**Background**

A university field-robotics group searches rubble and plant rooms with robots. Its rovers stop at the first wall, and its drones empty their packs in minutes. It needs one wheeled rover that drives most of the way and flies over what it cannot drive round. It will have two built a year.

**Goals**

- Drive at 0.8 m/s on the level, climb a 10° ramp, and turn on the spot on smooth floors and dry rough stone.
- Drive through an opening 500 mm wide and 400 mm high, and under a bar at 300 mm (tether off).
- Change between driving and flying unaided, within a 1.2 m square of level ground.
- Hover for 90 s on a charge, with full thrust at least 1.3 times the weight.
- Guard the propellers' tips.

**Constraints**

- Mass 6.0 kg, with computer, battery and camera.
- Battery: the group's 22.2 V, 4,000 mAh pack, 140 x 50 x 42 mm, 620 g.
- Camera: 0.1 kg, on a 1/4-20 screw at the front.
- Motion capture needs two 16 mm marker balls, about 380 mm apart across the robot.
- Any wheel, and whatever it lands on, takes three times its static share. A landing may drift sideways at a friction of 0.7.
- A safety tether with a bridle of 3.5 mm cord catches a fall of 0.3 m, which pulls 490 N.
- A button on the robot and a radio channel each cut all drives.
- Use is dry, indoors and out.
- Cost: €8,000 a robot, for parts and workshop time.
- The maker is a small prototype workshop. It does not work carbon fibre, and two robots a year cannot pay for a mould.

# The design

## What the brief loads onto each corner

I size for 6.32 kg, my mass estimate without the 0.1 kg camera, not the 6.0 kg asked. That is 62.0 N, or 15.5 N on each wheel or rotor. With the camera it is 63.0 N; three times the static share is then 47 N on a wheel and 94 N on one side's landing gear, with 0.7 × 94 = 66 N sideways. The tether's 490 N may fall on two anchor points, so each takes 245 N.

## One ring for wheel and propeller guard

| Question | Option | Result |
|---|---|---|
| Where do the rotors go? | Fixed, beside the chassis | Two 203 mm discs and a 126 mm box make 532 mm: too wide for the opening |
| | Fixed, above the chassis | Spread to the opening's width, the discs still reach 17 mm over the 128 mm deck on each side, and guards and arms are extra mass |
| | **Inside the wheels, which fold flat** | The rim is the guard |
| What moves the legs? | Geared robot joints, say 300 g and €600 each | Eight make 2.4 kg and €4,800: over half the price |
| | **Standard-size servos, 79 g** | Eight make 0.63 kg |
| What does it land on? | The wheels | The legs would have to unfold in the air and turn the thrust away |
| | **Fixed skids** | The legs fold with no weight on them |

Each leg has a frontal hip, which swings it out sideways, and a sagittal hip, which swings it along the robot. Folded, the wheels lie above deck height with 167 mm between them, so the propellers blow past the 128 mm deck.

## Standing, ducking and folding

The legs stand swung 15° toward the ends and splayed 8°. The robot is then 431 mm wide over the treads and 331 mm high over the cables on deck. At a swing of 55° it still drives, 260 mm high, with 40 mm under the skids. At 70° the skids carry it, and it is 1,012 mm long. In flight the wheels cover 754 x 667 mm.

Alone, the skids are 104 mm across: the robot would tip at about 15°, and a landing that drifts at a friction of 0.7 would throw it over with its rotors turning. It needs 104 × 0.7 / tan 15° = 272 mm. So two 10 x 10 x 1 aluminium tubes tie the skids together and carry a side foot at each end, 300 mm across, a tenth over the limit. Lengthwise the skids lie flat for 280 mm, only 3% over it on an estimated 15°: that angle must be measured, and the skids lengthened if it is less. If one foot takes all 94 N, its tube bends with 94 N × 0.10 m = 9.4 N m, or 96 MPa of the 240 it bears.

The feet clear the standing wheels by 23 mm. The controller keeps each leg's swing at 10° or more, so that no wheel swings into them; when the robot hangs with its drives cut, a wheel may lean on one.

## Hips: what a small servo can hold

The servos stall at 6.4 N m, and I allow a third of that, 2.1 N m, as lasting.

- **Standing, frontal hip:** the tread touches 128 mm outside the axis. 15.5 N × 0.128 m = 1.98 N m, before the leg's own weight is taken off. Rocked onto two wheels it doubles, past the lasting torque, so the joint controller must lower a leg that carries nothing.
- **Driving low, sagittal hip:** 15.5 N × 0.168 m × sin 55° = 2.1 N m. This is the limit, so it ducks for short spells.
- **Turning on the spot:** an estimated 2.1 N m on smooth floor and 3.0 on rough stone, also for short spells.
- **Full thrust:** 22 N × 0.170 m = 3.7 N m, less the leg's weight. No servo should hold that, so at 90° the hip plates land on an aluminium standoff.

Each hip turns on a 7075 spindle in two 10 x 15 x 4 bearings, which keeps side load off the servo's shaft. The sagittal pair is 25.5 mm apart. With 47 N under a splayed wheel, which touches 77 mm outside the inner bearing, the outer bearing carries 47 × 77 / 25.5 = 142 N. In a hard turn I estimate 200 N, of a static rating of 435 N.

## Driving a wheel whose centre is taken

The rotor motor fills the wheel's centre, so the drive comes in at the rim. A 25 mm gearmotor in the leg turns a 17-tooth pinion on a 238-tooth ring gear, 14:1.

- **Speed:** 1,000 rpm / 14 = 71 rpm, or 0.93 m/s unloaded.
- **Stall:** 0.38 N m × 14 × 0.9 = 4.8 N m. Lasting torque is 1.2 N m.
- **Ramp:** 62.0 N × sin 10° / 4 = 2.7 N a wheel, or 0.34 N m.

Bare, the mesh could nip a finger, so a printed cover encloses each pinion. It is cut away for ring gear and tread, with gaps of 3 mm at most, and sits under two of the motor sleeve's screws.

A hooked wheel at stall would pull 38 N, 287 mm below the hip: 11 N m, more than the servo has. The driver's current limit therefore holds each wheel to 2 N m, or 4.6 N m at the hip plus the weight's share.

The wheel runs on two 20 x 27 x 4 bearings round a hollow axle. A 12.5 mm way through the axle passes the spindle bolt and the motor's three phase wires with their plugs on.

## Rotor, shroud and cooling

The 210 mm bore leaves 3.5 mm round the 203 mm propeller. The hub is a hollow cone, open at nose and base, so the propeller's wash cools the motor inside it. Hover takes about 35 A and 0.22 N m a rotor, over the motor's lasting 0.18 N m. Flights are therefore short, and the motors cool between them.

## Materials for two robots a year

| Pieces | Material | Process | What it asks of the shape |
|---|---|---|---|
| Floor, top plate, deck, side frames, tray, leg plates, wheel rings | Phenolic laminate | Routed | Flat, inside corners rounded |
| Leg tubes, marker stalks | Phenolic laminate | Sawn; tubes drilled | Straight |
| End blocks, bridges, beams, posts, camera bracket, stalk holders, hip, leg and axle blocks, yokes, caps, motor sleeves, pinion covers, hubs, rims, treads | PA12 | Powder-printed; bearing seats bored | Stock at the seats; treads in halves |
| Keels, hip plates | Aluminium 6061-T6 | Laser-cut, anodised | Flat, 3 and 2 mm |
| Skids, side feet | PETG | Filament-printed | A flat face to lie on |
| Skid tubes | Aluminium 6061-T6 | Sawn, anodised | Straight |
| Spindles, axles, bearing sleeves, motor mounts | Aluminium 7075-T6 | Turned; spindles then broached, mounts milled | Round |
| Ring gears | Acetal | Routed, hobbed | Dowel holes as datum |
| Pinions | Brass C360 | Turned, hobbed | Hub for a set screw |
| Side panels | PET | Laser-cut | Film, glued on |
| Servo board | FR4 | Circuit board | Flat, 1.6 mm |

Laminate keeps the plates within the workshop's means, and printing needs no mould. The keels are metal because they take the landing's side load.

## Power, cables and stopping

Hover draws an estimated 80 to 110 A. The pack has a 120 A fuse and 8 AWG leads. A power hub feeds four rotor controllers, four wheel drivers and a 7.5 V regulator for the servos. A separate 5 V regulator, ahead of the main switch, keeps the logic alive. The stop button and the radio channel each open that switch. Cables pass the hips in free loops, and the phase wires run down inside the leg tubes.

## Assembly and service

1. Build the end blocks with servos and spindles, and screw them to the floor.
2. Push the keels up through the floor; add tray and skids. Bond the two tubes through both skids, and a side foot on each end.
3. Fit the electronics, then sides, top plate and deck.
4. Slide on the hips, then the bridges.
5. Bond each leg, add gearmotor, pinion and pinion cover, fit it to its hip, and close the hip cap.
6. Slide on each wheel, pass the motor's leads through the axle, and tighten the spindle bolt.
7. Strap in the battery. Fit the propellers last, after a direction test.

To change the pack, part the plugs, open two straps and slide it out lengthwise. The gearmotor comes out through the inner leg plate, so the bonded plates stay on.

## Check against the brief

| Target | Verdict |
|---|---|
| 0.8 m/s | Met: 0.93 m/s unloaded, about 0.9 with 0.1 N m of rolling drag a wheel |
| 10° ramp | Met: 0.34 N m a wheel, of 1.2 lasting |
| Turning on the spot | To be tested; on stone the hips exceed their lasting torque, and on two wheels need about 6.3 N m of 6.4: their heating must be worked out, or the servos be stronger |
| 500 x 400 mm opening | Met: 431 x 331 mm, and under 475 mm wide over the slack bridle |
| 300 mm bar | Met: 260 mm, for short spells |
| Change within 1.2 m | Met: 1,012 mm at most |
| Hover 90 s | To be tested: 4 Ah at 110 A is 131 s to empty, 105 s with a fifth left; the motors run a fifth over their lasting torque, and must grow if they overheat |
| Thrust 1.3 times weight | To be tested: 4 × 22 / 63.0 = 1.40 with the camera, for 10 s at a time, before losses at spokes and legs, which may take 7%; beyond that, mass must come off |
| Guarded tips | Met: a 50 mm deep ring |
| 6.0 kg | Missed: about 6.42 kg with the camera; 0.42 kg is two thirds of all eight servos, so can you accept it? |
| Pack, camera, markers | Met: bay 72 mm wide and 45 mm high, 1/4-20 boss, balls 380 mm apart |
| 47 N on a wheel | To be tested. Driving low, the sagittal servo needs 47 × 0.168 × sin 55° = 6.5 N m, less the leg's own weight, which brings it just within its 6.4: if it yields, the robot must duck less; at 45° it needs 5.6 N m at most and is 285 mm high. Standing, the hip bearings have margin, but the frontal servo needs up to 47 × 0.128 = 6.0 N m of its 6.4: if it yields, the legs must splay less |
| Landing, 94 N and 66 N | To be tested: the side feet stand 300 mm across, over the 272 mm that a drift at a friction of 0.7 needs; a keel should yield near 140 N sideways |
| Tether, 490 N | To be tested, with 245 N on each of two posts; the slack bridle can reach a propeller, so the line must be kept taut in flight |
| Two ways to stop | Met; there are no brakes, and in the air it falls, so the ground under a flight must be kept clear of people |
| Dry use | Met; rotor motors, wheel gears and chassis are open to splashes |
| €8,000 | Not costed; standard servos, laminate and mould-free parts serve it, but parts and workshop hours have to be priced before release |
| No carbon fibre, no moulds | Met |

Three more weak spots remain. Skids and side feet do not give, and a foot that catches on an edge can still trip the robot, so it must land on level ground. The ring gear is open and runs about 4 mm above the floor, where it can pick up grit; it needs a brush at the pinion cover, which isn't in the model yet. The hips have no springs, so the servos are the suspension, and the robot must crouch onto its skids when one runs hot.

Please do not release the robot for flight until it has passed the landing and tether tests.

design.py (build123d, millimetres) builds the pieces and their assembly, and ends with product, the parts list, where each made piece names the folder of its shop programs. Its other words: bodies: what moves as one, the first standing still; joins: how the copies of a body hold; joints: a tree, each at 0 in the pose drawn; stops: copies that meet at the end of a range; couples: gears, screws, belts and cables; rolls: how it runs on the floor; cables: drawn only; order: each copy with the way it comes from, and how far; show: about six seconds of the product at work; along: threaded on before the wire is fixed; yearly: how many are made in a year; spec: the ratings, loads, sizes and flows of such a product; drives: what moves each axis; tools: tool points with their payload; balances: it walks, flies, swims or balances. Part 1 of 3:

FILE: design.py
"""M4 Morphobot: four legs, each with two hip servos and an open wheel that shrouds a propeller."""

import math
from collections import defaultdict
from contextlib import contextmanager

from build123d import *


# Axes. Chassis heights count from the floor plate's underside.
HIP_X, HIP_Y, HIP_Z = 223, 38, 44  # frontal hip axes, along the chassis
HIP_DROP = 5  # sagittal axis below the frontal one
LEG = 168  # sagittal axis to axle
SWING, SPLAY = 15, 8  # the legs stand swung toward the ends and splayed outward
# From hanging plumb. The controller keeps a hanging leg's swing above 10, where its wheel nears a side foot, and a folded one's under 60, where the wheels near each other.
FLIGHT_SPLAY, FLIGHT_SWING = 90, 10  # in flight the hips lie against their stops
HIP_RANGE = {"frontal": (-10, FLIGHT_SPLAY), "sagittal": (FLIGHT_SWING, 90)}
CROUCH = 70  # the swing at which the skids have taken the weight
CORNERS = {"front left": (1, 1), "front right": (1, -1), "rear left": (-1, 1), "rear right": (-1, -1)}

# Stock and screw holes
PLATE = 2
CLEAR, PRINT_CLEAR = 3.2, 3.4  # for M3, drilled and printed
PILOT, PILOT_DEPTH = 2.3, 9  # for 2.9 thread-forming screws
INSERT_D, INSERT_L, INSERT_DEPTH = 4, 5, 6.5
CORNER_R = 1.1  # inside corners of routed plates
LEAD_IN = 0.4
PRESS = 0.04  # a nylon seat is this much under its bearing
PILOT_PLAY = 0.1  # comes off a machined spigot; where it is bonded, the glue line

# Chassis box
HALF_L, HALF_W, BOX_H = 202, 63, 68
INNER_W, INNER_H = HALF_W - PLATE, BOX_H - 2 * PLATE
END_T = 16
POST_X, POST_Y, POST_W = HALF_L - END_T / 2, 55, 12
POSTS = [(x, y) for x in (-POST_X, 0, POST_X) for y in (-POST_Y, POST_Y)]
SIDE_SCREW_Z = (14, 54)
PANEL_T = 0.5
DECK_GAP, DECK_W = 12, 128
DECK_TOP = BOX_H + DECK_GAP + PLATE
SLOT_Y = (42, 54)  # the row of slots along each edge of deck and top plate
STAR_X = 117
STALK_D, STALK_X, STALK_FROM, STALK_TO, BALL_D = 3, -5, 52, 190, 16
CHORD, CHORD_WINDOW_END = 12, 84  # of the side frames
# Four tether posts, each screwed to both chords of a side frame, stand in the slots of top plate and deck
TETHER_X, TETHER_Y, TETHER_SCREW_Z = 95.5, sum(SLOT_Y) / 2, (8, 60)
TETHER_W, TETHER_STEM, TETHER_PLAY, KNOT_SEAT = 12, 8, 0.3, 56
CORD_D, KNOT_D = 3.5, 8

# Keels, battery bay and skids
KEEL_Y, KEEL_T, KEEL_TAB = 36, 3, 12
KEEL_RAIL, KEEL_BAR, KEEL_LEG = 6, 9, 11  # widths under the floor, round the bay and below the knees
BAY_X, KNEE_X, KNEE_Z = 108, 75, -52
FOOT_X, FOOT_Z, FOOT_END = 109, -92, -100
BEAM_W, BEAM_H, BEAM_OFF, BEAM_SCREW_Y = 14, 10, 3.5, 30
UPPER_BEAM_X = 96.5
LOWER_BEAM_X = KNEE_X - BEAM_OFF  # the lower beams tie the keels together at their knees
TRAY_Z, TRAY_L = KNEE_Z + BEAM_H / 2, 146
BATTERY = (140, 50, 42)
STRAP_X, STRAP_W, STRAP_T = 28, 20, 1.2
SKID_L, SKID_W, SKID_T, SKID_Z, SKID_RISE, SKID_POST_T = 320, 16, 5, -123, 12, 10
SKID_TUBE, SKID_TUBE_WALL, SKID_TUBE_L, SKID_TUBE_Z = 10, 1, 300, -112  # two square tubes tie the skids together
SIDE_FOOT_W, SIDE_FOOT_L, SIDE_FOOT_Y = 18, 16, 152  # the feet on their ends keep a drifting landing upright

# Bridge before each end block: places are (across, height)
BRIDGE_GAP, BRIDGE_T, BRIDGE_R, BRIDGE_BOSS = 40, 5, 11, (19, 1.5)
BRIDGE_POSTS = [(0, 59), (-19, 27), (19, 27)]
STANDOFF_D, STANDOFF_SEAT, STANDOFF_TAP = 8, 8.03, 10
END_SOCKET, BRIDGE_SOCKET = 12, 3  # how deep the standoffs sit in end block and bridge
STANDOFF_L = END_SOCKET + BRIDGE_GAP + BRIDGE_SOCKET
NOSE_L, NOSE_W, NOSE_FOOT, NOSE_TOP, NOSE_ROOT, NOSE_SCREWS = 61, 28, 32, 65, 9, [(-9.5, 43), (9.5, 43)]
CAMERA_AT = NOSE_L - 14
BUTTON_D, BUTTON_L, BUTTON_AT = 12, 20, (0, 43)  # the stop button in the rear bridge, M12 x 0.75

# Standard-size servo, from the top of its case on the output axis; 25-tooth spline
SERVO_L, SERVO_W, SERVO_H, SERVO_OFF, SERVO_PLAY = 40, 20, 35, 10, 0.6
SERVO_BOSS_D, SERVO_BOSS_H = 13, 2
EAR_L, EAR_T, EAR_Z = 54, 2.5, -7.5
LOWER_EARS, UPPER_EARS = ([(x, SERVO_OFF + y) for x in (-5, 5)] for y in (-24, 24))
EAR_HOLES = LOWER_EARS + UPPER_EARS
SPLINE_D, SPLINE_ROOT_D, SPLINE_TEETH, SPLINE_Z, SPLINE_TOP, SPLINE_TAP = 5.9, 5.4, 25, (2.3, 5.7), 6.5, 7
LEAD_Z, GROMMET, SERVO_CORE_D = -31.5, (5.4, 2, 4), 1.6  # where the lead, three cores of 20 AWG, leaves the case

# Each hip axis is one spindle in two bearings 6700, so the servo's shaft takes no side load
# The servo's boss is centred in the bore behind the inner bearing. The spindle seats on the servo's shaft, slides in both inner rings, and centres its link.
PIVOT_BORE, PIVOT_D, PIVOT_W = 10, 15, 4
PIVOT_SEAT, PIVOT_LIP_D, PIVOT_RELIEF = PIVOT_D - PRESS, SERVO_BOSS_D + 0.05, 0.6
SPINDLE_D, SPINDLE_CLEAR, SPINDLE_HEAD_CLEAR = PIVOT_BORE - 0.02, PIVOT_BORE + 0.5, 6.5
NECK_Z, NECK_L = SERVO_BOSS_H + 0.5, PIVOT_W + 1  # the neck starts so far above the servo's case
SOCKET_DEPTH, SOCKET_TEETH_L = SPLINE_TOP - NECK_Z, 3.4
FLANGE_D, FLANGE_PCD, FRONTAL_FLANGE_T, SAGITTAL_FLANGE_T = 23, 17, 5, 4
SERVO_SINK = NECK_Z + PIVOT_W  # the servo's top, behind the face that holds the inner bearing
FRONTAL_SPINDLE_L = PIVOT_W + BRIDGE_GAP + PIVOT_W

# Leg stations, outward from the robot's centre plane with the leg plumb
INNER_Z, BLOCK_T = 96, 10
OUTER_Z = INNER_Z + PLATE + BLOCK_T
SERVO_Z = INNER_Z - SAGITTAL_FLANGE_T - NECK_L - NECK_Z
YOKE_Z, YOKE_T, YOKE_DOWN = SERVO_Z + SERVO_SINK, SERVO_SINK - SERVO_PLAY / 2, 17.5
CAP_Z, CAP_T, CAP_ROOF, CAP_DOWN = 112.5, 7, (14, 21), 17
CAP_SCREWS = [(y, CAP_Z + CAP_T / 2) for y in (sum(CAP_ROOF) / 2, 3 - CAP_DOWN)]  # height, station
YOKE_SCREW = (12, YOKE_Z - YOKE_T / 2)
CAP_DOWELS, CAP_DOWEL_L, CAP_DOWEL_IN = [(x, sum(CAP_ROOF) / 2) for x in (-9, 9)], 10, 5  # they line the cap's bearing up with the yoke's
SAGITTAL_SPINDLE_L = CAP_Z + PIVOT_W - SERVO_Z - NECK_Z
HIP_W, LOBE_R, HIP_TOP, HIP_BOTTOM, HIP_HEEL = 26, 12, 33, -23, 10
# Folded for flight, the hip plates' shoulders land on the upper bridge standoff, one hip from each side
STOP_U, STOP_V = BRIDGE_POSTS[0][1] - HIP_Z, HIP_Y - STANDOFF_D / 2
HIP_SCREWS = [(u, v) for u in (20.5, 29.5) for v in (HIP_BOTTOM + 4, HIP_TOP - 4)]

# Wheel drive: 25 mm gearmotor, module 1
MODULE, PINION_TEETH, RING_TEETH, BACKLASH = 1, 17, 238, 0.1
RATIO = RING_TEETH / PINION_TEETH
MESH_PLAY = 0.2  # on the centre distance, for run-out and warmth
MESH_SLIDE = 0.7  # each way in slots: the motor is set by a gauge over its shaft and the axle, before pinion and wheel go on
MOTOR_DOWN = LEG - MODULE * (PINION_TEETH + RING_TEETH) / 2 - MESH_PLAY
MOTOR_D, MOTOR_L, MOTOR_PITCH, SHAFT_D, SHAFT_L, SHAFT_FLAT = 25, 64, 17, 4, 12.5, 1.5
PINION_Z, PINION_HUB_D, PINION_HUB_L, PINION_FACE = 112, 11, 7, 5.5
COVER_R, COVER_L, COVER_WALL, COVER_LUG = 13.5, 17, 1.5, 2  # over the pinion
SLEEVE_D, SLEEVE_FLANGE, SLEEVE_L = 27.8, 5, 56
BULLET_D, BULLET_L, BULLET_Z = 4.6, 24, 44  # the phase plugs, tied under the sleeve
SLEEVE_SCREWS = [(x, y - MOTOR_DOWN) for x in (-13, 13) for y in (-13, 13)]

# Leg
LEG_W, HEAD_END, PLUG_END = 36, 58.5, 89
TUBE, TUBE_WALL, TUBE_R, TUBE_FROM, TUBE_L = 20, 1.5, 2, 62, 120
TUBE_Z = OUTER_Z - TUBE / 2
GLUE_GAP = 0.15
GLUE_LAND = 8  # round each sleeve screw: the leg plates seat on these lands and on the block's head, which sets their glue line
CLAMP_SCREWS = [(x, -y) for x in (-13.5, 13.5) for y in (68, 84)]
WIRE_DOWN, WIRE_D = 100, 12  # the hole where the phase wires leave
FOOT_BLOCK, FOOT_BLOCK_Z, BOLT_SEAT = 34, (78, 114), 84.5

# Axle: two flanged bearings F6704 in an aluminium sleeve, and an M4 spindle bolt
BEARING_BORE, BEARING_D, BEARING_W, BEARING_Z = 20, 27, 4, (116, 127)
BEARING_FLANGE_D, BEARING_FLANGE_T, BEARING_SEAT = 28.5, 0.8, BEARING_D - 0.02
HUB_BORE, SLEEVE_LEAD_IN, BEARING_SLEEVE_Z = 31, 0.3, BEARING_Z[0] + BEARING_FLANGE_T
BEARING_SLEEVE_L = BEARING_Z[1] + BEARING_W - BEARING_FLANGE_T - BEARING_SLEEVE_Z
BEARING_END, WHEEL_FLOAT = BEARING_Z[1] + BEARING_W, 0.2  # the inner rings slide on the journal between collar and mount, with 0.1 to 0.55 of end float over all tolerances
JOURNAL_D, SPIGOT_D, SPIGOT_L, COLLAR_D = 19.99, 28, 4, 22.4
AXLE_Z = FOOT_BLOCK_Z[1] - SPIGOT_L
COLLAR_END = BEARING_Z[0] - AXLE_Z
DOWEL_D, DOWEL_L, DOWEL_AT = 3, 28, (0, -6.5)
DOWEL_SEAT = DOWEL_D - 0.03  # in plastics
WASHER_D, WASHER_T, DISC_T, DISC_H = 12, 1, 0.6, 0.7  # the disc spring is 1.0 high when free, and presses with 560 N
LINER_D, LINER_L, BOLT_WAY_D = 5, 47.5, 5.5  # a PTFE liner keeps the bolt's thread off the wires
PHASE_D, HARNESS_D = 3, 3.5  # 16 AWG on the motor, 14 AWG from the plugs to the controller
WAY_D, WAY_AT = 12.5, (0, 2.5)  # one way through the axle, for the bolt and for the wires with their plugs on
NOTCH_W, MOUNT_NOTCH_R, BASE_NOTCH_R = 6.2, 6.1, 10  # the wires' slots in mount and motor base, from these radii to the rim
MOUNT_Z, MOUNT_D, MOUNT_H, MOUNT_LAND = BEARING_END + WHEEL_FLOAT, 32, 9, 1
RECESS_D, RECESS_DEPTH, MOUNT_CBORE_D, MOUNT_CBORE_DEPTH = 20.1, 1.5, 6, 5
AXLE_L = MOUNT_Z + RECESS_DEPTH - AXLE_Z  # the mount seats on the axle's end

# Rotor: 2514 outrunner, four M3 on a 19 circle, M5 shaft
ROTOR_Z, ROTOR_D, ROTOR_H, ROTOR_BASE, ROTOR_PCD, ROTOR_SHAFT = MOUNT_Z + MOUNT_H, 31.6, 26, 6, 19, 15
PROP_D, PROP_HUB_D, PROP_HUB_H = 203, 14, 7
BLADE = [(5, 9, 20, 4.5), (16, 13, 26, 3.2), (32, 22, 27, 2.4), (50, 24, 20, 2), (70, 19, 15, 1.6), (88, 13, 12, 1.2), (PROP_D / 2, 5, 10, 0.8)]  # radius, chord, angle, thickness

# Wheel
WHEEL_R, TREAD_Z, TREAD_W = 125, 126, 50
RIBS, RIB_H, RIB_FOOT, RIB_TIP, RIB_TWIST = 60, 1.2, 2.6, 1, -17
TREAD_PARTS, TREAD_GAP = 2, 0.4  # the tread is parted between two ribs to fit the printer
RIM_R, RIM_T, RIM_W, RIM_GAP = 122, 1.2, TREAD_W - 2 * PLATE, 0.2
BORE_R, RING_POST_R, RING_POST_D, RIM_SCREW_R = 105, 111, 8, 118
RING_SLOT_W, RING_SLOT_ARC, RING_SLOT_STEP = 5.5, 10.5, 16.5
GEAR_T = 6
GEAR_DOWEL_L, GEAR_DOWEL_TURN = GEAR_T + PLATE, 4  # three dowels, each so many degrees past a post, centre the gear on the spider
WHEEL_TURN = dict(zip(CORNERS, (100, 80, 50, 110)))  # where each wheel's first spoke stands
HUB_Z, HUB_BOSS_R, HUB_BASE_R, HUB_NOSE_R, HUB_NOSE_Z, HUB_RIB_R, HUB_SHOULDER_D = 115, 24, 28, 21.5, 162, 18, 29.2
HUB_WAIST, HUB_SEAM_Z, HUB_WALL, HUB_AIR_Z = (27, 12), 7, 2.5, 5  # radius and height where the cone starts; the cooling channels start at HUB_AIR_Z
HUB_SLOT_R, HUB_SLOT_W, HUB_SLOT_ARC = 19.8, 3.6, 34  # six air slots through the boss, which open into the motor mount's room
SPOKE_T, SPOKE_DEEP, SPOKE_SCREW_R = 7, (30, 25), (32, 68, 100)
SPOKE_WALL, SPOKE_POCKET_DEPTH = 1.5, 21  # pockets under the spider's arms
SPOKE_END = RING_POST_R - RING_POST_D / 2 - 0.2

# Electronics inside the box
BOARD_T, BOARD_LIFT, BOARD_X = 1.6, 10, 134
BOARD, BOARD_R = (50, 60), 2
BOARD_HOLES = [(x, y) for x in (-21, 21) for y in (-26, 26)]
COMPUTER_X, COMPUTER_HOLES = 105, [(x, y) for x in (-43, 43) for y in (-29, 29)]
ESC, ESC_AT = (48, 22, 9), (135, 47)
DRIVER, DRIVER_AT = (33, 18, 8), (32, 49)
POWER_HUB, REGULATOR, POWER_X = (36, 56, 13), (36, 58, 13), 70
LOGIC, LOGIC_AT = (30, 12, 8), (71, -35.5)
CARRIER, CUBE = (94, 44, 18), (38, 38, 15)
TIE_W, TIE_T = 3.6, 1
# Servo board, from its centre: the 7.5 V inlet in the middle, a row of four plugs at each end, and the signal plug
INLET_PITCH, SERVO_PLUG_X, SERVO_PLUG_Y, SIGNAL_PLUG_AT = 7.2, 17.3, (-15, -5, 5, 15), (0, -25.5)
SERVO_STALL_A = 6.5

# Under the floor
FUSE, FUSE_Z = (14, 52, 10), -34  # on the pack's rear face
MONITOR, MONITOR_AT = (28, 12, 6), (-104, -12)  # behind the pack, its socket downward
MAIN_D, MAIN_TIE_AT = 6.5, (-51, 49)  # 8 AWG leads
GUARD_L, GUARD_WALL, GUARD_LIP = 48, 1.5, 4  # edge guard on the keel, where they pass it

# On and beside the deck: x, y, angle
ON_DECK = {"Light strip": (-110, 5, 0), "Patch antenna": (3, 20, 0), "Wireless board": (31, 21, 0), "Receiver": (-38, 0, 0), "Telemetry radio": (0, -32, 35), "Service plug": (181, -42, -50), "Data plug": (80, 36, 0)}
SERVICE_PLUG, DATA_PLUG = (24, 11, 7), (16, 10, 6)
PLUG, PLUG_AT = (40, 19, 10), (-35, 78, -32)  # the battery's plug
TETHER_ENDS = [(-72, 124, 66), (-12, 166, 50)]  # the straight run on which the shackle hangs
SHACKLE_AT = tuple((a + b) / 2 for a, b in zip(*TETHER_ENDS))

UP = (Align.CENTER, Align.CENTER, Align.MIN)
DOWN = (Align.CENTER, Align.CENTER, Align.MAX)


def polar(radius, angle):
    return radius * math.cos(math.radians(angle)), radius * math.sin(math.radians(angle))


def circle_of(radius, count, start=0):
    return [polar(radius, start + 360 * k / count) for k in range(count)]


def mirrored(points):
    """The points and their reflections about both axes."""
    return sorted({(sx * x, sy * y) for x, y in points for sx in (-1, 1) for sy in (-1, 1)})


def footprint(swing, splay=0):
    """Where a tread touches the ground, on its inboard edge: outward of the frontal axis, and below it."""
    spot = Vector(TREAD_Z - HIP_Y, -HIP_DROP - polar(LEG, swing)[0] - WHEEL_R).rotate(Axis.Z, splay)
    return spot.X, -spot.Y


def splay_for(swing):
    """The splay that keeps a tread on its standing track at that swing."""
    out, down = footprint(swing)
    return math.degrees(math.asin(footprint(SWING, SPLAY)[0] / math.hypot(out, down)) - math.atan2(out, down))


RIDE_HEIGHT = footprint(SWING, SPLAY)[1] - HIP_Z
FLANGE_HOLES = circle_of(FLANGE_PCD / 2, 4, 45)
ROTOR_HOLES = circle_of(ROTOR_PCD / 2, 4, 45)
RING_POSTS, RIM_SCREWS = circle_of(RING_POST_R, 6), circle_of(RIM_SCREW_R, 6, 30)
GEAR_DOWELS = circle_of(RING_POST_R, 3, 60 + GEAR_DOWEL_TURN)
BULLETS = [polar((SLEEVE_D + BULLET_D) / 2, angle) for angle in (-107, -90, -73)]
SPOKE_SCREWS = [p for r in SPOKE_SCREW_R for p in circle_of(r, 3)]
SIDE_SCREWS = [(x, z) for x in (-POST_X, 0, POST_X) for z in SIDE_SCREW_Z]
TETHER_SCREWS = [(x, z) for x in (-TETHER_X, TETHER_X) for z in TETHER_SCREW_Z]
TIE_SLOTS = mirrored([(ESC_AT[0], ESC_AT[1] - ESC[1] / 2 - TIE_T / 2)])


# Sketch features that many pieces share


def holes(points, diameter):
    with Locations(*points):
        Circle(diameter / 2, mode=Mode.SUBTRACT)


def slots(points, width):
    """Holes drawn out along the leg, in which the wheel motor slides."""
    with Locations(*points):
        SlotCenterToCenter(2 * MESH_SLIDE, width, rotation=90, mode=Mode.SUBTRACT)


def wire_notch(start):
    """A slot along y, from that radius out through the rim of motor mount or motor base."""
    with Locations((0, start + MOUNT_D / 4)):
        SlotCenterToCenter(MOUNT_D / 2, NOTCH_W, rotation=90)


def windows(*spans, radius=2.5):
    """Rounded windows, each from x0 to x1 and y0 to y1."""
    for x0, x1, y0, y1 in spans:
        with Locations(((x0 + x1) / 2, (y0 + y1) / 2)):
            RectangleRounded(abs(x1 - x0), abs(y1 - y0), radius, mode=Mode.SUBTRACT)


def fourfold(*spans):
    """The windows and their reflections about both axes."""
    return [(sx * x0, sx * x1, sy * y0, sy * y1) for x0, x1, y0, y1 in spans for sx in (-1, 1) for sy in ((-1, 1) if y0 != -y1 else (1,))]


def outline(points, radius=0):
    """A polygon with all its corners rounded."""
    turn = sum(a[0] * b[1] - b[0] * a[1] for a, b in zip(points, points[1:] + points[:1]))
    with BuildSketch(mode=Mode.PRIVATE) as shape:
        Polygon(*(points if turn > 0 else points[::-1]), align=None)
        if radius:
            fillet(shape.vertices(), radius)
    return shape.sketch


def bar(start, end, width):
    """A strip with round ends from one point to another."""
    a, b = Vector(start), Vector(end)
    with Locations(Location((a + b) / 2, math.degrees(math.atan2(b.Y - a.Y, b.X - a.X)))):
        SlotCenterToCenter((b - a).length, width)


def corners(sketch):
    """The vertices at which an outline is not smooth."""
    ends = defaultdict(list)
    for edge in sketch.edges():
        for t in (0, 1):
            ends[round((edge @ t).X, 3), round((edge @ t).Y, 3)].append(edge % t)
    return [v for v in sketch.vertices() if len(ways := ends[round(v.X, 3), round(v.Y, 3)]) == 2 and abs(ways[0].dot(ways[1])) < 0.999]


def bore(places, diameter, depth, lead_in=0):
    """Holes that enter along each place's -z, with a chamfer at the mouth."""
    with Locations(*places):
        Cylinder(diameter / 2, depth, align=DOWN, mode=Mode.SUBTRACT)
        if lead_in:
            Cone(diameter / 2, diameter / 2 + lead_in, lead_in, align=DOWN, mode=Mode.SUBTRACT)


def facing(point, way):
    """A place at the point whose z axis points the given way."""
    return Plane(origin=point, z_dir=way).location


def inner_seats(places):
    """A hip's inner bearing, and behind it the pilot for the servo's boss."""
    bore(places, PIVOT_SEAT, PIVOT_W, LEAD_IN)
    bore([place * Pos(0, 0, -YOKE_T) * Rot(180, 0, 0) for place in places], PIVOT_LIP_D, YOKE_T, LEAD_IN)


def outer_seats(places):
    """A hip's outer bearing, room for its inner ring, and a hole for the head of the spindle's screw."""
    bore(places, PIVOT_SEAT, PIVOT_W, LEAD_IN)
    bore(places, PIVOT_LIP_D, PIVOT_W + PIVOT_RELIEF)
    bore(places, SPINDLE_HEAD_CLEAR, 2 * PIVOT_W)


def gear_outline(teeth):
    """Involute teeth of 20 degrees, one of them on the x axis."""
    pitch, pressure = MODULE * teeth / 2, math.radians(20)
    base, root, tip = pitch * math.cos(pressure), pitch - 1.25 * MODULE, pitch + MODULE
    foot = max(base, root)

    def half(r):
        angle = math.acos(min(base / r, 1))
        return math.degrees((math.pi * MODULE / 2 - BACKLASH) / (2 * pitch) + math.tan(pressure) - pressure - math.tan(angle) + angle)

    flank, step, edges = (foot, (foot + tip) / 2, tip), 360 / teeth, []
    for k in range(teeth):
        at = k * step
        edges += [Edge.make_three_point_arc(*[polar(r, at + side * half(r)) for r in flank]) for side in (-1, 1)]
        edges.append(Edge.make_three_point_arc(*[polar(tip, at + side * half(tip)) for side in (-1, 0, 1)]))
        edges.append(Edge.make_three_point_arc(polar(root, at + half(foot)), polar(root, at + step / 2), polar(root, at + step - half(foot))))
        if foot > root:
            edges += [Edge.make_line(polar(root, at + side * half(foot)), polar(foot, at + side * half(foot))) for side in (-1, 1)]
    face = Face(Wire(edges))
    return face if face.normal_at().Z > 0 else -face




def keel_slots(*places):
    with Locations(*mirrored([(x, KEEL_Y + KEEL_T / 2) for x in places])):
        SlotCenterToCenter(KEEL_TAB + 0.2, KEEL_T + 0.2, mode=Mode.SUBTRACT)


def make_floor():
    with BuildPart() as floor:
        with BuildSketch():
            RectangleRounded(2 * HALF_L, 2 * INNER_W, 1)
            holes(POSTS + mirrored([(UPPER_BEAM_X - BEAM_OFF, BEAM_SCREW_Y)]) + mirrored([(BOARD_X + x, y) for x, y in BOARD_HOLES]), CLEAR)
            keel_slots(0, UPPER_BEAM_X + BEAM_OFF)
            # cable ways and lightening
            windows(*fourfold((166, 182, -26, 26), (166, 182, 33, 54), (58, 86, 42, 56), (120, 150, -19, 19), (8, 38, -14, 14), (14, 48, 26, 35)))
            windows(*fourfold((59, 81, -20, 20), (116, 129, 41, 53), (141, 154, 41, 53)))  # air to power hub, regulator and rotor controllers
            with Locations(*TIE_SLOTS, *[(MAIN_TIE_AT[0], MAIN_TIE_AT[1] + side * (MAIN_D + TIE_T / 2)) for side in (-1, 1)]):
                SlotCenterToCenter(TIE_W, 3, mode=Mode.SUBTRACT)
            with Locations(*mirrored([(ESC_AT[0], INNER_W)])):
                RectangleRounded(TIE_W + 4, 2 * (INNER_W - ESC_AT[1] - ESC[1] / 2) + 1, CORNER_R, mode=Mode.SUBTRACT)
        extrude(amount=PLATE)
    return floor.part


def make_top_plate():
    with BuildPart() as plate:
        with BuildSketch():
            RectangleRounded(2 * HALF_L, 2 * INNER_W, 1)
            holes(POSTS + [(COMPUTER_X + x, y) for x, y in COMPUTER_HOLES], CLEAR)
            keel_slots(0)
            windows(*fourfold((16, 80, *SLOT_Y), (88, 103, *SLOT_Y), (110, 184, *SLOT_Y), (18, 54, 5, 33), (70, 140, 5, 33), (156, 184, 5, 33)))
        extrude(amount=PLATE)
    return plate.part


def make_deck():
    with BuildPart() as deck:
        with BuildSketch():
            RectangleRounded(2 * HALF_L, DECK_W, 5)
            holes(POSTS + [(-POST_X, 0), (POST_X, 0)], CLEAR)
            windows(*fourfold((14, 78, *SLOT_Y), (88, 103, *SLOT_Y), (127, 186, *SLOT_Y), (52, 86, 5, 32), (149, 187, 5, 33)), radius=2)
            with Locations((0, -28)):
                SlotOverall(78, 4, mode=Mode.SUBTRACT)
            with Locations(*mirrored([(STAR_X, 37)])):
                SlotOverall(12, 3, mode=Mode.SUBTRACT)
            with Locations((-STAR_X, 0), (STAR_X, 0)):
                with PolarLocations(0, 8, start_angle=22.5):
                    add(outline([(5, 0), (25, -5), (25, 5)], CORNER_R), mode=Mode.SUBTRACT)
        extrude(amount=PLATE)
    return deck.part


def make_side_frame():
    """Two long crossed braces round a centre post; y is the height."""
    mid, chord = BOX_H / 2, BOX_H / 2 - CHORD
    with BuildPart() as frame:
        with BuildSketch():
            with Locations((0, mid)):
                RectangleRounded(2 * HALF_L, BOX_H, 1)
            for sx in (-1, 1):
                add(outline([(sx * 12, mid), (sx * 186, mid - 22), (sx * 186, mid + 22)], 1.5), mode=Mode.SUBTRACT)
                for sy in (-1, 1):
                    add(outline([(sx * x, mid + sy * y) for x, y in ((8, 7), (CHORD_WINDOW_END, 16.5), (CHORD_WINDOW_END, chord), (8, chord))], 2.5), mode=Mode.SUBTRACT)
            holes(SIDE_SCREWS + TETHER_SCREWS, CLEAR)
        extrude(amount=PLATE)
    return frame.part


def make_arrow_panel():
    with BuildPart() as panel:
        with BuildSketch():
            add(outline([(16, -5), (HALF_L - 2, -32), (HALF_L - 2, 32), (16, 5)], 1))
            holes([(POST_X, z - BOX_H / 2) for z in SIDE_SCREW_Z], 6.5)
        extrude(amount=PANEL_T)
    return panel.part


def make_chevron_panel():
    with BuildPart() as panel:
        with BuildSketch():
            add(outline([(8, 0), (-16, 32), (4 - HALF_L, 32), (4 - HALF_L, 29), (-12, 0), (4 - HALF_L, -29), (4 - HALF_L, -32), (-16, -32)], 1))
            holes([(-TETHER_X, z - BOX_H / 2) for z in TETHER_SCREW_Z], 6.5)
        extrude(amount=PANEL_T)
    return panel.part


def make_keel():
    """One side of the battery bay, with three legs down to the skid and three tabs up through the floor; y is the height."""
    ear_x, ear_z = UPPER_BEAM_X + BEAM_OFF, PLATE + BEAM_H / 2
    with BuildPart() as keel:
        with BuildSketch() as truss:
            with Locations((0, -KEEL_RAIL / 2)):
                Rectangle(2 * BAY_X, KEEL_RAIL)
            bar((-KNEE_X, KNEE_Z), (KNEE_X, KNEE_Z), KEEL_BAR)
            with Locations((0, (BOX_H + FOOT_END) / 2)):
                Rectangle(KEEL_TAB, BOX_H - FOOT_END)
            for sx in (-1, 1):
                bar((sx * BAY_X, -KEEL_BAR / 2), (sx * KNEE_X, KNEE_Z), KEEL_BAR)
                bar((sx * KNEE_X, KNEE_Z), (sx * FOOT_X, FOOT_Z + 12), KEEL_LEG)
                with Locations((sx * FOOT_X, FOOT_Z + 2)):
                    Rectangle(KEEL_TAB, 2 * (FOOT_Z + 2 - FOOT_END))
                with Locations((sx * FOOT_X, FOOT_Z + 12)):
                    Circle(KEEL_TAB / 2)
                with Locations((sx * ear_x, ear_z - 2)):
                    Rectangle(KEEL_TAB, 2 * ear_z + 2)
            fillet(corners(truss), CORNER_R)
            # reliefs, so that the shoulders beside the tabs lie flat under the floor
            holes([(x + side * (KEEL_TAB / 2 + CORNER_R), 0) for x in (-ear_x, 0, ear_x) for side in (-1, 1)], 2 * CORNER_R)
            holes([(x, FOOT_Z) for x in (-FOOT_X, 0, FOOT_X)] + [(sx * x, z) for sx in (-1, 1) for x, z in ((ear_x, ear_z), (KNEE_X, KNEE_Z))], CLEAR)
        extrude(amount=KEEL_T)
    return keel.part


def make_battery_tray():
    with BuildPart() as tray:
        with BuildSketch():
            RectangleRounded(TRAY_L, 2 * KEEL_Y - 0.4, 4)
            holes(mirrored([(LOWER_BEAM_X - BEAM_OFF, BEAM_SCREW_Y)]), CLEAR)
            with Locations(*mirrored([(STRAP_X, BATTERY[1] / 2)])):
                SlotCenterToCenter(STRAP_W, 3.6, mode=Mode.SUBTRACT)
            windows((-12, 12, -17, 17), (-58, -20, -17, 17), (20, 58, -17, 17), radius=6)
        extrude(amount=PLATE)
    return tray.part


def make_cross_beam():
    """Holds the keels apart, on the floor and under the tray"""
    with BuildPart() as beam:
        with BuildSketch():
            Rectangle(BEAM_W, 2 * KEEL_Y)
            holes([(-BEAM_OFF, y) for y in (-BEAM_SCREW_Y, BEAM_SCREW_Y)], PILOT)
            windows((-4, 4, -22, -1.5), (-4, 4, 1.5, 22))
        extrude(amount=BEAM_H)
        bore([facing((BEAM_OFF, side * KEEL_Y, BEAM_H / 2), (0, side, 0)) for side in (-1, 1)], PILOT, PILOT_DEPTH + 2.5)
    return beam.part


def make_mid_post():
    """Ties floor, top plate and side frame together amidships"""
    with BuildPart() as post:
        Box(POST_W, POST_W, INNER_H, align=UP)
        with BuildSketch(Plane.YZ):
            with Locations((0, INNER_H / 2)):
                RectangleRounded(6, 28, 2.5)
        extrude(amount=POST_W, both=True, mode=Mode.SUBTRACT)
        bore([facing((0, 0, 0), (0, 0, -1))], PILOT, PILOT_DEPTH)
        bore([facing((0, POST_W / 2, z - PLATE), (0, 1, 0)) for z in SIDE_SCREW_Z], PILOT, PILOT_DEPTH)
        bore([Pos(0, 0, INNER_H)], INSERT_D, INSERT_DEPTH)
    return post.part


def make_tether_post():
    """A bridle cord comes down through its rounded mouth, clear of the plates' edges, and ends in a stopper knot under the head; its origin is under the cord, y outward."""
    head, wall = (SLOT_Y[1] - SLOT_Y[0] - TETHER_PLAY) / 2, INNER_W - TETHER_Y
    stem, top = wall - TETHER_STEM, DECK_TOP + 1
    with BuildPart() as post:
        with BuildSketch(Plane.YZ) as side:
            add(outline([(stem, PLATE), (wall, PLATE), (wall, BOX_H - PLATE), (-head, BOX_H - PLATE), (-head, KNOT_SEAT), (stem, KNOT_SEAT)]))
            fillet(side.vertices().sort_by_distance((stem, KNOT_SEAT))[0], 1)
        extrude(amount=TETHER_W / 2, both=True)
        with BuildSketch(Plane.XY.offset(BOX_H - PLATE)):
            RectangleRounded(TETHER_W, 2 * head, 2)
        extrude(amount=top - BOX_H + PLATE)
        fillet(post.edges().group_by(Axis.Z)[-1], 1)
        bore([Pos(0, 0, top)], CORD_D + 1, top - KNOT_SEAT)
        fillet(post.faces().sort_by(Axis.Z)[-1].inner_wires()[0].edges(), 2.5)
        with BuildSketch(Plane.XZ):
            with Locations((0, 25)):
                SlotOverall(24, 6, rotation=90)
        extrude(amount=wall, both=True, mode=Mode.SUBTRACT)
        bore([facing((0, wall, z), (0, 1, 0)) for z in TETHER_SCREW_Z], PILOT, TETHER_STEM)
    return post.part


def make_end_block():
    """Closes one end of the box and holds the frontal hips' inner bearings. The two servos go in from the inside, so their leads pass no window; z points out of the robot, y is the height."""
    servos = [(y, HIP_Z - SERVO_OFF) for y in (-HIP_Y, HIP_Y)]
    with BuildPart() as block:
        with BuildSketch():
            with Locations((0, BOX_H / 2)):
                Rectangle(2 * INNER_W, INNER_H)
            windows((-22, 22, 6, 19), (-23, 23, 35, 51), (52, 58, 20, 48), (-58, -52, 20, 48), *[(y - 9, y + 9, 15, 32) for y, _ in servos])
            holes(BRIDGE_POSTS, PRINT_CLEAR)
            holes([(side * HIP_Y + x, HIP_Z - y) for side in (-1, 1) for x, y in EAR_HOLES], INSERT_D)
        extrude(amount=-END_T)
        for length, depth in ((SERVO_L, YOKE_T), (EAR_L, SERVO_SINK - EAR_Z - EAR_T)):
            with Locations(*[(y, z, -depth) for y, z in servos]):
                Box(SERVO_W + SERVO_PLAY, length + SERVO_PLAY, END_T, align=DOWN, mode=Mode.SUBTRACT)
        pockets = block.faces().sort_by(Axis.Z)[0].inner_wires().sort_by(SortBy.LENGTH)[-2:]
        chamfer(pockets.edges(), LEAD_IN)
        with BuildSketch(Plane.XY.offset(-END_T)):  # lightening pockets
            for x, y, width, height in ((-16, 58.5, 16, 9), (16, 58.5, 16, 9), (0, 27, 22, 11)):
                with Locations((x, y)):
                    RectangleRounded(width, height, 2.5)
        extrude(amount=END_T - 3, mode=Mode.SUBTRACT)
        inner_seats([Pos(y, HIP_Z) for y, _ in servos])
        bore([Pos(x, y) for x, y in BRIDGE_POSTS], STANDOFF_SEAT, END_SOCKET, LEAD_IN)
        for side in (-1, 1):
            bore([facing((side * INNER_W, z, -END_T / 2), (side, 0, 0)) for z in SIDE_SCREW_Z] + [facing((side * POST_Y, PLATE, -END_T / 2), (0, -1, 0))], PILOT, PILOT_DEPTH)
            bore([facing((side * POST_Y, BOX_H - PLATE, -END_T / 2), (0, 1, 0))], INSERT_D, INSERT_DEPTH)
    return block.part


def make_bridge():
    """Carries the outer bearings of two frontal hips; the front one takes the camera bracket, the rear one the stop button."""
    top = BRIDGE_POSTS[0][1]
    with BuildPart() as bridge:
        with BuildSketch():
            with Locations((-HIP_Y, HIP_Z), (HIP_Y, HIP_Z)):
                Circle(BRIDGE_R)
            with Locations((-8, top), (8, top), *BRIDGE_POSTS[1:]):
                Circle(STANDOFF_D / 2 + 3)
            make_hull()
            holes(BRIDGE_POSTS + NOSE_SCREWS, PRINT_CLEAR)
            holes([BUTTON_AT], BUTTON_D + 0.4)
        extrude(amount=BRIDGE_T)
        with Locations((-HIP_Y, HIP_Z, BRIDGE_T), (HIP_Y, HIP_Z, BRIDGE_T)):
            Cylinder(BRIDGE_BOSS[0] / 2, BRIDGE_BOSS[1], align=UP)
        chamfer(bridge.edges().group_by(Axis.Z)[-1], 1)
        outer_seats([facing((y, HIP_Z, 0), (0, 0, -1)) for y in (-HIP_Y, HIP_Y)])
        bore([facing((x, y, 0), (0, 0, -1)) for x, y in BRIDGE_POSTS], STANDOFF_SEAT, BRIDGE_SOCKET, LEAD_IN)
    return bridge.part


def make_camera_bracket():
    """A flat arm that hangs between two gussets, with a boss for a 1/4-20 camera screw."""
    arm, wall, boss = 4, 2.5, 1.5
    with BuildPart() as bracket:
        with BuildSketch(Plane.ZY):
            add(outline([(0, NOSE_FOOT), (NOSE_L, NOSE_FOOT), (NOSE_L, NOSE_FOOT + arm), (NOSE_ROOT, NOSE_TOP), (0, NOSE_TOP)]))
        extrude(amount=NOSE_W / 2, both=True)
        with Locations((0, NOSE_FOOT + arm, NOSE_ROOT)):
            Box(NOSE_W - 2 * wall, NOSE_TOP, NOSE_L, align=(Align.CENTER, Align.MIN, Align.MIN), mode=Mode.SUBTRACT)
        seat = facing((0, NOSE_FOOT + arm + boss, CAMERA_AT), (0, 1, 0))
        with Locations(seat):
            Cylinder(7.5, boss, align=DOWN)
        bore([seat], 6.6, arm + boss)
        bore([Pos(*BRIDGE_POSTS[0], NOSE_ROOT)], PRINT_CLEAR, NOSE_ROOT)
        bore([facing((x, y, 0), (0, 0, -1)) for x, y in NOSE_SCREWS], PILOT, NOSE_ROOT)
    return bracket.part


def make_skid():
    """A broad runner with upturned ends, and three flared posts with sockets for the keel's legs, the outer two also for the skid tubes; y is the height, z points outboard."""
    flat, top, feet = SKID_L / 2 - 20, FOOT_Z + 7, (-FOOT_X, 0, FOOT_X)
    with BuildPart() as skid:
        with BuildSketch():
            for x in feet:
                add(outline([(x - 13, SKID_Z + 1), (x + 13, SKID_Z + 1), (x + 9.5, top), (x - 9.5, top)], 1))
            windows(*[(side * 0.9, side * 7.5, FOOT_END - y - 6, FOOT_END - y) for side in (-1, 1) for y in (3.5, 11.3)], radius=1)
            holes([(x, FOOT_Z) for x in feet], PRINT_CLEAR)
        extrude(amount=SKID_W)
        with BuildSketch(Plane.ZY):
            add(outline([(SKID_W, SKID_Z + SKID_T), (SKID_POST_T, FOOT_END + 2), (SKID_POST_T, top), (SKID_W, top)]))
        extrude(amount=SKID_L / 2, both=True, mode=Mode.SUBTRACT)
        with BuildSketch():
            lower = [(-SKID_L / 2, SKID_Z + SKID_RISE), (-flat, SKID_Z), (flat, SKID_Z), (SKID_L / 2, SKID_Z + SKID_RISE)]
            add(outline(lower + [(x, y + SKID_T) for x, y in lower[::-1]], 1.5))
        extrude(amount=SKID_W)
        with Locations(*[(x, FOOT_END) for x in feet]):
            Box(KEEL_TAB + 0.6, 20, KEEL_T, align=(Align.CENTER, Align.MIN, Align.MIN), mode=Mode.SUBTRACT)
        with Locations(*[(side * FOOT_X, SKID_TUBE_Z + SKID_TUBE / 2) for side in (-1, 1)]):  # the tubes bear on the roofs of these sockets
            Box(SKID_TUBE + 2 * GLUE_GAP, SKID_TUBE + 2 * GLUE_GAP, SKID_W, align=(Align.CENTER, Align.MAX, Align.MIN), mode=Mode.SUBTRACT)
    return skid.part


def make_skid_tube():
    """Runs across the robot through both skids, with a side foot on each end."""
    bore_w = SKID_TUBE - 2 * SKID_TUBE_WALL
    with BuildPart() as tube:
        with BuildSketch():
            Rectangle(SKID_TUBE, SKID_TUBE)
            Rectangle(bore_w, bore_w, mode=Mode.SUBTRACT)
        extrude(amount=SKID_TUBE_L / 2, both=True)
    return tube.part


def make_side_foot():
    """A shoe on the end of a skid tube, level with the skids; y is the height, z = 0 is its outer face."""
    socket = SKID_TUBE + 2 * GLUE_GAP
    with BuildPart() as foot:
        with BuildSketch():
            with Locations((0, SKID_Z + SIDE_FOOT_W / 2)):
                RectangleRounded(SIDE_FOOT_W, SIDE_FOOT_W, 4)
        extrude(amount=-SIDE_FOOT_L)
        chamfer(foot.edges().group_by(Axis.Z)[-1], 1.5)
        with Locations((0, SKID_TUBE_Z, SKID_TUBE_L / 2 - SIDE_FOOT_Y)):
            Box(socket, socket, SIDE_FOOT_L, align=DOWN, mode=Mode.SUBTRACT)
    return foot.part


def make_stalk_holder():
    """The middle deck spacer, with a socket for a marker stalk."""
    reach = 20
    with BuildPart() as holder:
        with BuildSketch():
            with Locations((STALK_X / 2, 0)):
                RectangleRounded(15, POST_W, 1.5)
            holes([(0, 0)], PRINT_CLEAR)
        extrude(amount=DECK_GAP)
        mouth = facing((STALK_X, reach, DECK_GAP / 2), (0, 1, 0))
        with Locations(mouth):
            Cylinder(3.3, reach - POST_W / 2, align=DOWN)
        bore([mouth], STALK_D + 0.2, reach + POST_Y - STALK_FROM, LEAD_IN)
    return holder.part


def make_marker_stalk():
    with BuildPart() as stalk:
        Cylinder(STALK_D / 2, STALK_TO - STALK_FROM, align=UP)
    return stalk.part


def make_servo_board():
    """Spreads the 7.5 V rail, through a fuse each, and the signal lines to eight servos"""
    with BuildPart() as board:
        with BuildSketch():
            RectangleRounded(*BOARD, BOARD_R)
            holes(BOARD_HOLES, CLEAR)
        extrude(amount=BOARD_T)
    return board.part


# Hip link: its origin is on the frontal axis, x outward, y up


def spline_points():
    step = 360 / SPLINE_TEETH
    return [p for k in range(SPLINE_TEETH) for p in (polar(SPLINE_D / 2, k * step), polar(SPLINE_ROOT_D / 2, (k + 0.5) * step))]


def spindle_profile(flange, length):
    """Radius and height from the neck's end, over the flange, to the shank's end."""
    c, r = LEAD_IN, SPINDLE_D / 2
    return [(r - c, 0), (r, c), (r, NECK_L), (FLANGE_D / 2, NECK_L), (FLANGE_D / 2, NECK_L + flange), (r, NECK_L + flange), (r, length - c), (r - c, length)]


def make_spindle(flange, length):
    """Horn and axle in one: the neck takes the servo's spline, four M3 draw the link onto the flange, and the servo's centre screw passes through"""
    with BuildPart() as spindle:
        with BuildSketch(Plane.XZ):
            add(outline([(0, 0), *spindle_profile(flange, length), (0, length)]))
        revolve(axis=Axis.Z)
        bore([Pos(0, 0, length)], CLEAR, length)
        bore([facing((0, 0, 0), (0, 0, -1))], SPLINE_ROOT_D, SOCKET_DEPTH)
        with BuildSketch():
            add(outline(spline_points()))
        extrude(amount=SOCKET_TEETH_L, mode=Mode.SUBTRACT)
        bore([Pos(x, y, NECK_L + flange) for x, y in FLANGE_HOLES], 3, flange)  # M3
    return spindle.part


def make_frontal_spindle():
    return make_spindle(FRONTAL_FLANGE_T, FRONTAL_SPINDLE_L)


def make_sagittal_spindle():
    return make_spindle(SAGITTAL_FLANGE_T, SAGITTAL_SPINDLE_L)


def make_hip_block():
    """A C round the sagittal servo, which slides in from the side, with a nose that is reamed for the frontal spindle."""
    back, seat = SERVO_Z - SERVO_H - HIP_Y - 0.5, SERVO_Z + EAR_Z - HIP_Y
    low, high = (SERVO_OFF - HIP_DROP + side * (SERVO_L + SERVO_PLAY) / 2 for side in (-1, 1))
    with BuildPart() as block:
        with BuildSketch():
            Circle(LOBE_R)
            add(outline([(0, LOBE_R), (STOP_U - 1, HIP_TOP), (seat, HIP_TOP), (seat, high), (back, high), (back, low), (seat, low), (seat, HIP_BOTTOM), (HIP_HEEL, HIP_BOTTOM), (0, -LOBE_R)]))
            with Locations((back, (low + high) / 2)):
                Rectangle(LOBE_R, high - low, align=(Align.MIN, Align.CENTER), mode=Mode.SUBTRACT)
            holes(FLANGE_HOLES, PRINT_CLEAR)
            holes([(0, 0)], PIVOT_BORE)
            holes(HIP_SCREWS, PILOT)
        extrude(amount=HIP_W / 2, both=True)
        bore([facing((0, 0, side * HIP_W / 2), (0, 0, side)) for side in (-1, 1)], PIVOT_BORE, 1, LEAD_IN)
        bore([facing((seat, y - HIP_DROP, x), (1, 0, 0)) for x, y in EAR_HOLES], INSERT_D, INSERT_DEPTH)
        with Locations((SERVO_Z + LEAD_Z - HIP_Y, low, -GROMMET[0] / 2 - 0.5)):  # an open slot for the servo's grommet and lead
            Box(GROMMET[2] + 1, low - HIP_BOTTOM, HIP_W, align=(Align.CENTER, Align.MAX, Align.MIN), mode=Mode.SUBTRACT)
    return block.part


def make_hip_plate():
    """The hip's latticed cheek, with the flight stop's shoulder, and an arm that reaches over the leg and down the cap."""
    face, lug, end = YOKE_Z - 1 - HIP_Y, YOKE_Z + 2 - HIP_Y, CAP_Z + CAP_T - HIP_Y
    under, over, foot = (y - HIP_DROP for y in (CAP_ROOF[0] - 1, CAP_ROOF[1], -CAP_DOWN))
    cell_u, cell_w, cell_h, rib = 32, 13, 8.5, 2
    with BuildPart() as plate:
        with BuildSketch() as cheek:
            Circle(LOBE_R)
            add(outline([(0, LOBE_R), (STOP_U - 3, STOP_V), (38, STOP_V), (38, 26), (face, 26), (face, over + 1), (end, over + 1), (end, foot), (end - CAP_T, foot), (end - CAP_T, under),
                         (lug, under), (lug, 0), (face, -HIP_DROP), (face, HIP_BOTTOM), (HIP_HEEL, HIP_BOTTOM), (0, -LOBE_R)]))
            fillet(corners(cheek), CORNER_R)
            with Locations((cell_u, -5), (cell_u, 14)):
                for s in (-1, 1):
                    add(outline([(0, s * rib * cell_h / cell_w * 1.2), (cell_w - rib * 1.2, s * cell_h), (rib * 1.2 - cell_w, s * cell_h)], CORNER_R), mode=Mode.SUBTRACT)
                    add(outline([(s * rib * 1.2, 0), (s * cell_w, cell_h - rib * 0.8), (s * cell_w, rib * 0.8 - cell_h)], CORNER_R), mode=Mode.SUBTRACT)
            holes(FLANGE_HOLES + HIP_SCREWS + [(z - HIP_Y, y - HIP_DROP) for y, z in CAP_SCREWS + [YOKE_SCREW]], CLEAR)
            holes([(0, 0)], SPINDLE_CLEAR)
        extrude(amount=PLATE)
    return plate.part


# Leg: its origin is on the sagittal axis, y up, z outward


def make_hip_yoke():
    """Holds the sagittal hip's inner bearing over the servo, and stands on the servo's lower ear; z = 0 is its outer face"""
    half, top, ear = HIP_W / 2, CAP_ROOF[1], SERVO_OFF - (SERVO_L + SERVO_PLAY) / 2
    with BuildPart() as yoke:
        with BuildSketch():
            add(outline([(-half, top), (-half, 3 - YOKE_DOWN), (3 - half, -YOKE_DOWN), (half - 3, -YOKE_DOWN), (half, 3 - YOKE_DOWN), (half, top)]))
            holes(LOWER_EARS, PRINT_CLEAR)
            holes(CAP_DOWELS, DOWEL_SEAT)
        extrude(amount=EAR_Z + EAR_T - SERVO_SINK)
        with Locations((0, ear, -YOKE_T)):
            Box(HIP_W, top - ear, SERVO_SINK, align=(Align.CENTER, Align.MIN, Align.MAX), mode=Mode.SUBTRACT)
        inner_seats([Pos()])
        bore([Pos(x, y) for x, y in CAP_DOWELS], DOWEL_SEAT, 1, LEAD_IN)
        bore([facing((half, YOKE_SCREW[0], YOKE_SCREW[1] - YOKE_Z), (1, 0, 0))], PILOT, HIP_W)
    return yoke.part

def make_hip_cap():
    """Reaches over the leg to the yoke's dowels, and holds the sagittal hip's outer bearing behind a crossed panel."""
    under, over = CAP_ROOF
    reach, panel_w, panel_h, panel_depth = CAP_Z - YOKE_Z, 8, 11, 1.2
    with BuildPart() as cap:
        with BuildSketch():
            with Locations((0, (over - CAP_DOWN) / 2)):
                Rectangle(HIP_W, over + CAP_DOWN)
        extrude(amount=CAP_T)
        with BuildSketch(Plane.XY.offset(CAP_T)):
            RectangleRounded(2 * panel_w, 2 * panel_h, 1)
            for side in (-1, 1):
                Rectangle(3 * panel_h, 2, rotation=side * math.degrees(math.atan2(panel_h, panel_w)), mode=Mode.SUBTRACT)
            holes([(0, 0)], SPINDLE_HEAD_CLEAR + 2.5)
        extrude(amount=-panel_depth, mode=Mode.SUBTRACT)
        with Locations((0, (under + over) / 2, 0)):
            Box(HIP_W, over - under, reach, align=DOWN)
        with Locations((0, (under + over) / 2, -8.5)):
            Box(14, over - under, 10, mode=Mode.SUBTRACT)
        bore([facing((HIP_W / 2, y, z - CAP_Z), (1, 0, 0)) for y, z in CAP_SCREWS], PILOT, HIP_W)
        bore([facing((x, y, -reach), (0, 0, -1)) for x, y in CAP_DOWELS], DOWEL_D, CAP_DOWEL_L - CAP_DOWEL_IN + 1.5, LEAD_IN)
        outer_seats([facing((0, 0, 0), (0, 0, -1))])
    return cap.part


def leg_outline(end):
    """Narrow round the hip, where it swings under the cap, and wide round the gearmotor."""
    half = LEG_W / 2
    with BuildSketch(mode=Mode.PRIVATE) as leg:
        Circle(LOBE_R)
        add(outline([(LOBE_R, 0), (LOBE_R, -17), (half, -23), (half, -end), (-half, -end), (-half, -23), (-LOBE_R, -17), (-LOBE_R, 0)]))
        fillet(corners(leg), 3)
    return leg.sketch


def make_inner_leg_plate():
    with BuildPart() as plate:
        with BuildSketch():
            add(leg_outline(HEAD_END))
            holes(FLANGE_HOLES, CLEAR)
            holes([(0, 0)], SPINDLE_CLEAR)
            slots(SLEEVE_SCREWS, CLEAR)
            slots([(0, -MOTOR_DOWN)], MOTOR_D + 0.4)
        extrude(amount=PLATE)
    return plate.part


def make_outer_leg_plate():
    """Takes the gearmotor's face: a boss of 7 and two M3 at 17."""
    with BuildPart() as plate:
        with BuildSketch():
            add(leg_outline(PLUG_END))
            holes(FLANGE_HOLES + CLAMP_SCREWS, CLEAR)
            holes([(0, 0)], SPINDLE_CLEAR)
            slots(SLEEVE_SCREWS + [(side * MOTOR_PITCH / 2, -MOTOR_DOWN) for side in (-1, 1)], CLEAR)
            slots([(0, -MOTOR_DOWN)], 7.2)
        extrude(amount=PLATE)
    return plate.part


def make_clamp_plate():
    """Backs the tube's glued joint, on four standoffs as long as the tube is wide."""
    middle = (CLAMP_SCREWS[0][1] + CLAMP_SCREWS[1][1]) / 2
    with BuildPart() as plate:
        with BuildSketch():
            with Locations((0, middle)):
                RectangleRounded(LEG_W, 2 * (PLUG_END + middle), 3)
            holes(CLAMP_SCREWS, CLEAR)
        extrude(amount=PLATE)
    return plate.part


def make_leg_block():
    """Is bonded between the leg plates, is reamed for the spindle, shows the gearbox through its sides, and ends in the plug on which the tube is glued."""
    plug = TUBE - 2 * TUBE_WALL - 2 * GLUE_GAP
    with BuildPart() as block:
        with BuildSketch():
            add(leg_outline(TUBE_FROM))
            holes(FLANGE_HOLES, PRINT_CLEAR)
            holes([(0, 0)], PIVOT_BORE)
            slots(SLEEVE_SCREWS, PRINT_CLEAR)
            slots([(0, -MOTOR_DOWN)], MOTOR_D + 0.6)
            windows((-7, 7, -24, -13))
        extrude(amount=BLOCK_T)
        with BuildSketch(Plane.XY, Plane.XY.offset(BLOCK_T - GLUE_GAP)):  # a glue bed under each plate
            with Locations((0, -LOBE_R)):
                Rectangle(LEG_W, TUBE_FROM - LOBE_R, align=(Align.CENTER, Align.MAX))
            slots(SLEEVE_SCREWS, GLUE_LAND)
        extrude(amount=GLUE_GAP, mode=Mode.SUBTRACT)
        bore([facing((0, 0, 0), (0, 0, -1))], PIVOT_BORE, 1, LEAD_IN)
        with BuildSketch(Plane.YZ):
            with Locations((-MOTOR_DOWN, BLOCK_T / 2)):
                RectangleRounded(16, BLOCK_T - 4, 1.5)
        extrude(amount=LEG_W / 2, both=True, mode=Mode.SUBTRACT)
        shoulder = Plane(origin=(0, -TUBE_FROM, BLOCK_T - TUBE / 2), x_dir=(1, 0, 0), z_dir=(0, -1, 0))
        with BuildSketch(shoulder):
            Rectangle(TUBE, TUBE)
        extrude(amount=HEAD_END + 0.5 - TUBE_FROM)
        with BuildSketch(shoulder):
            RectangleRounded(plug, plug, 1.5)
        extrude(amount=PLUG_END - TUBE_FROM)
        chamfer(block.edges().group_by(Axis.Y)[0], 0.8)
        bore([shoulder.offset(PLUG_END - TUBE_FROM).location], 11, PLUG_END - TUBE_FROM - 3)
    return block.part


def make_motor_sleeve():
    """Guards the gearmotor and its encoder; the lead leaves by the hole in its floor."""
    with BuildPart() as sleeve:
        with BuildSketch():
            RectangleRounded(LEG_W, LEG_W, 5)
            holes([(x, y + MOTOR_DOWN) for x, y in SLEEVE_SCREWS], INSERT_D)
        extrude(amount=-SLEEVE_FLANGE)
        Cylinder(SLEEVE_D / 2, SLEEVE_L, align=DOWN)
        fillet(sleeve.edges().group_by(Axis.Z)[0], 1.5)
        bore([Pos()], MOTOR_D + 0.4, SLEEVE_L - 2, LEAD_IN)
        bore([Pos()], 10, SLEEVE_L)
    return sleeve.part


TUBE_HOLES = [(WIRE_DOWN, -1, WIRE_D), (LEG, -1, BOLT_WAY_D + 0.5), (LEG - WAY_AT[1], 1, WAY_D + 0.5)]  # down the leg, side, diameter


def make_leg_tube():
    """Lies along -y from its upper end."""
    with BuildPart() as tube:
        with BuildSketch(Plane.XZ):
            RectangleRounded(TUBE, TUBE, TUBE_R)
            RectangleRounded(TUBE - 2 * TUBE_WALL, TUBE - 2 * TUBE_WALL, TUBE_R - TUBE_WALL, mode=Mode.SUBTRACT)
        extrude(amount=TUBE_L)
        for down, side, diameter in TUBE_HOLES:
            bore([facing((0, TUBE_FROM - down, side * TUBE / 2), (0, 0, side))], diameter, TUBE / 2)
    return tube.part


def make_axle_block():
    """A socket on the tube's lower end, open below so that the phase wires can be caught and turned up the tube, with the bored seat of the axle; its origin is on the axle, on its inboard face."""
    start, end = FOOT_BLOCK_Z
    socket = TUBE + 2 * GLUE_GAP
    with BuildPart() as block:
        with BuildSketch():
            RectangleRounded(FOOT_BLOCK, FOOT_BLOCK, 1.5)
            holes([(0, 0)], BOLT_WAY_D)
        extrude(amount=end - start)
        mouth = Plane(origin=(0, FOOT_BLOCK / 2, TUBE_Z - start), x_dir=(1, 0, 0), z_dir=(0, -1, 0))
        with BuildSketch(mouth):
            RectangleRounded(socket, socket, TUBE_R)
        extrude(amount=FOOT_BLOCK / 2 + TUBE_FROM + TUBE_L - LEG, mode=Mode.SUBTRACT)
        chamfer(block.faces().sort_by(Axis.Y)[-1].inner_wires()[0].edges(), 0.6)
        with BuildSketch(mouth):
            RectangleRounded(TUBE - 2 * TUBE_WALL, TUBE - 2 * TUBE_WALL, TUBE_R)
        extrude(amount=FOOT_BLOCK, mode=Mode.SUBTRACT)
        bore([facing((0, 0, 0), (0, 0, -1))], WASHER_D + 0.6, BOLT_SEAT - start)
        bore([Pos(0, 0, end - start)], SPIGOT_D, SPIGOT_L, LEAD_IN)
        bore([Pos(*WAY_AT, end - start)], WAY_D, end - TUBE_Z)
        bore([Pos(*DOWEL_AT, end - start)], CLEAR, end - TUBE_Z)
    return block.part


def axle_profile():
    """Radius and height from the spigot's face to the journal's end."""
    c, spigot = LEAD_IN, (SPIGOT_D - PILOT_PLAY) / 2
    return [(spigot - c, 0), (spigot, c), (spigot, SPIGOT_L), (COLLAR_D / 2, SPIGOT_L), (COLLAR_D / 2, COLLAR_END), (JOURNAL_D / 2, COLLAR_END), (JOURNAL_D / 2, AXLE_L - c), (JOURNAL_D / 2 - c, AXLE_L)]


def make_axle():
    """Its broad spigot is bonded in the axle block and drawn onto the seat's floor; bolt and phase wires pass under the bearings"""
    with BuildPart() as axle:
        with BuildSketch(Plane.XZ):
            add(outline([(0, 0), *axle_profile(), (0, AXLE_L)]))
        revolve(axis=Axis.Z)
        bore([Pos(*WAY_AT, AXLE_L)], WAY_D, AXLE_L)
        bore([Pos(*DOWEL_AT, AXLE_L)], DOWEL_D, AXLE_L)
    return axle.part


def make_bearing_sleeve():
    """Bonded in the hub, so that the outer rings keep their fit when the rotor motor has warmed the nylon"""
    with BuildPart() as sleeve:
        with BuildSketch():
            Circle((HUB_BORE - PILOT_PLAY) / 2)
            holes([(0, 0)], BEARING_SEAT)
        extrude(amount=BEARING_SLEEVE_L)
        chamfer(sleeve.edges().filter_by(GeomType.CIRCLE), SLEEVE_LEAD_IN)
    return sleeve.part
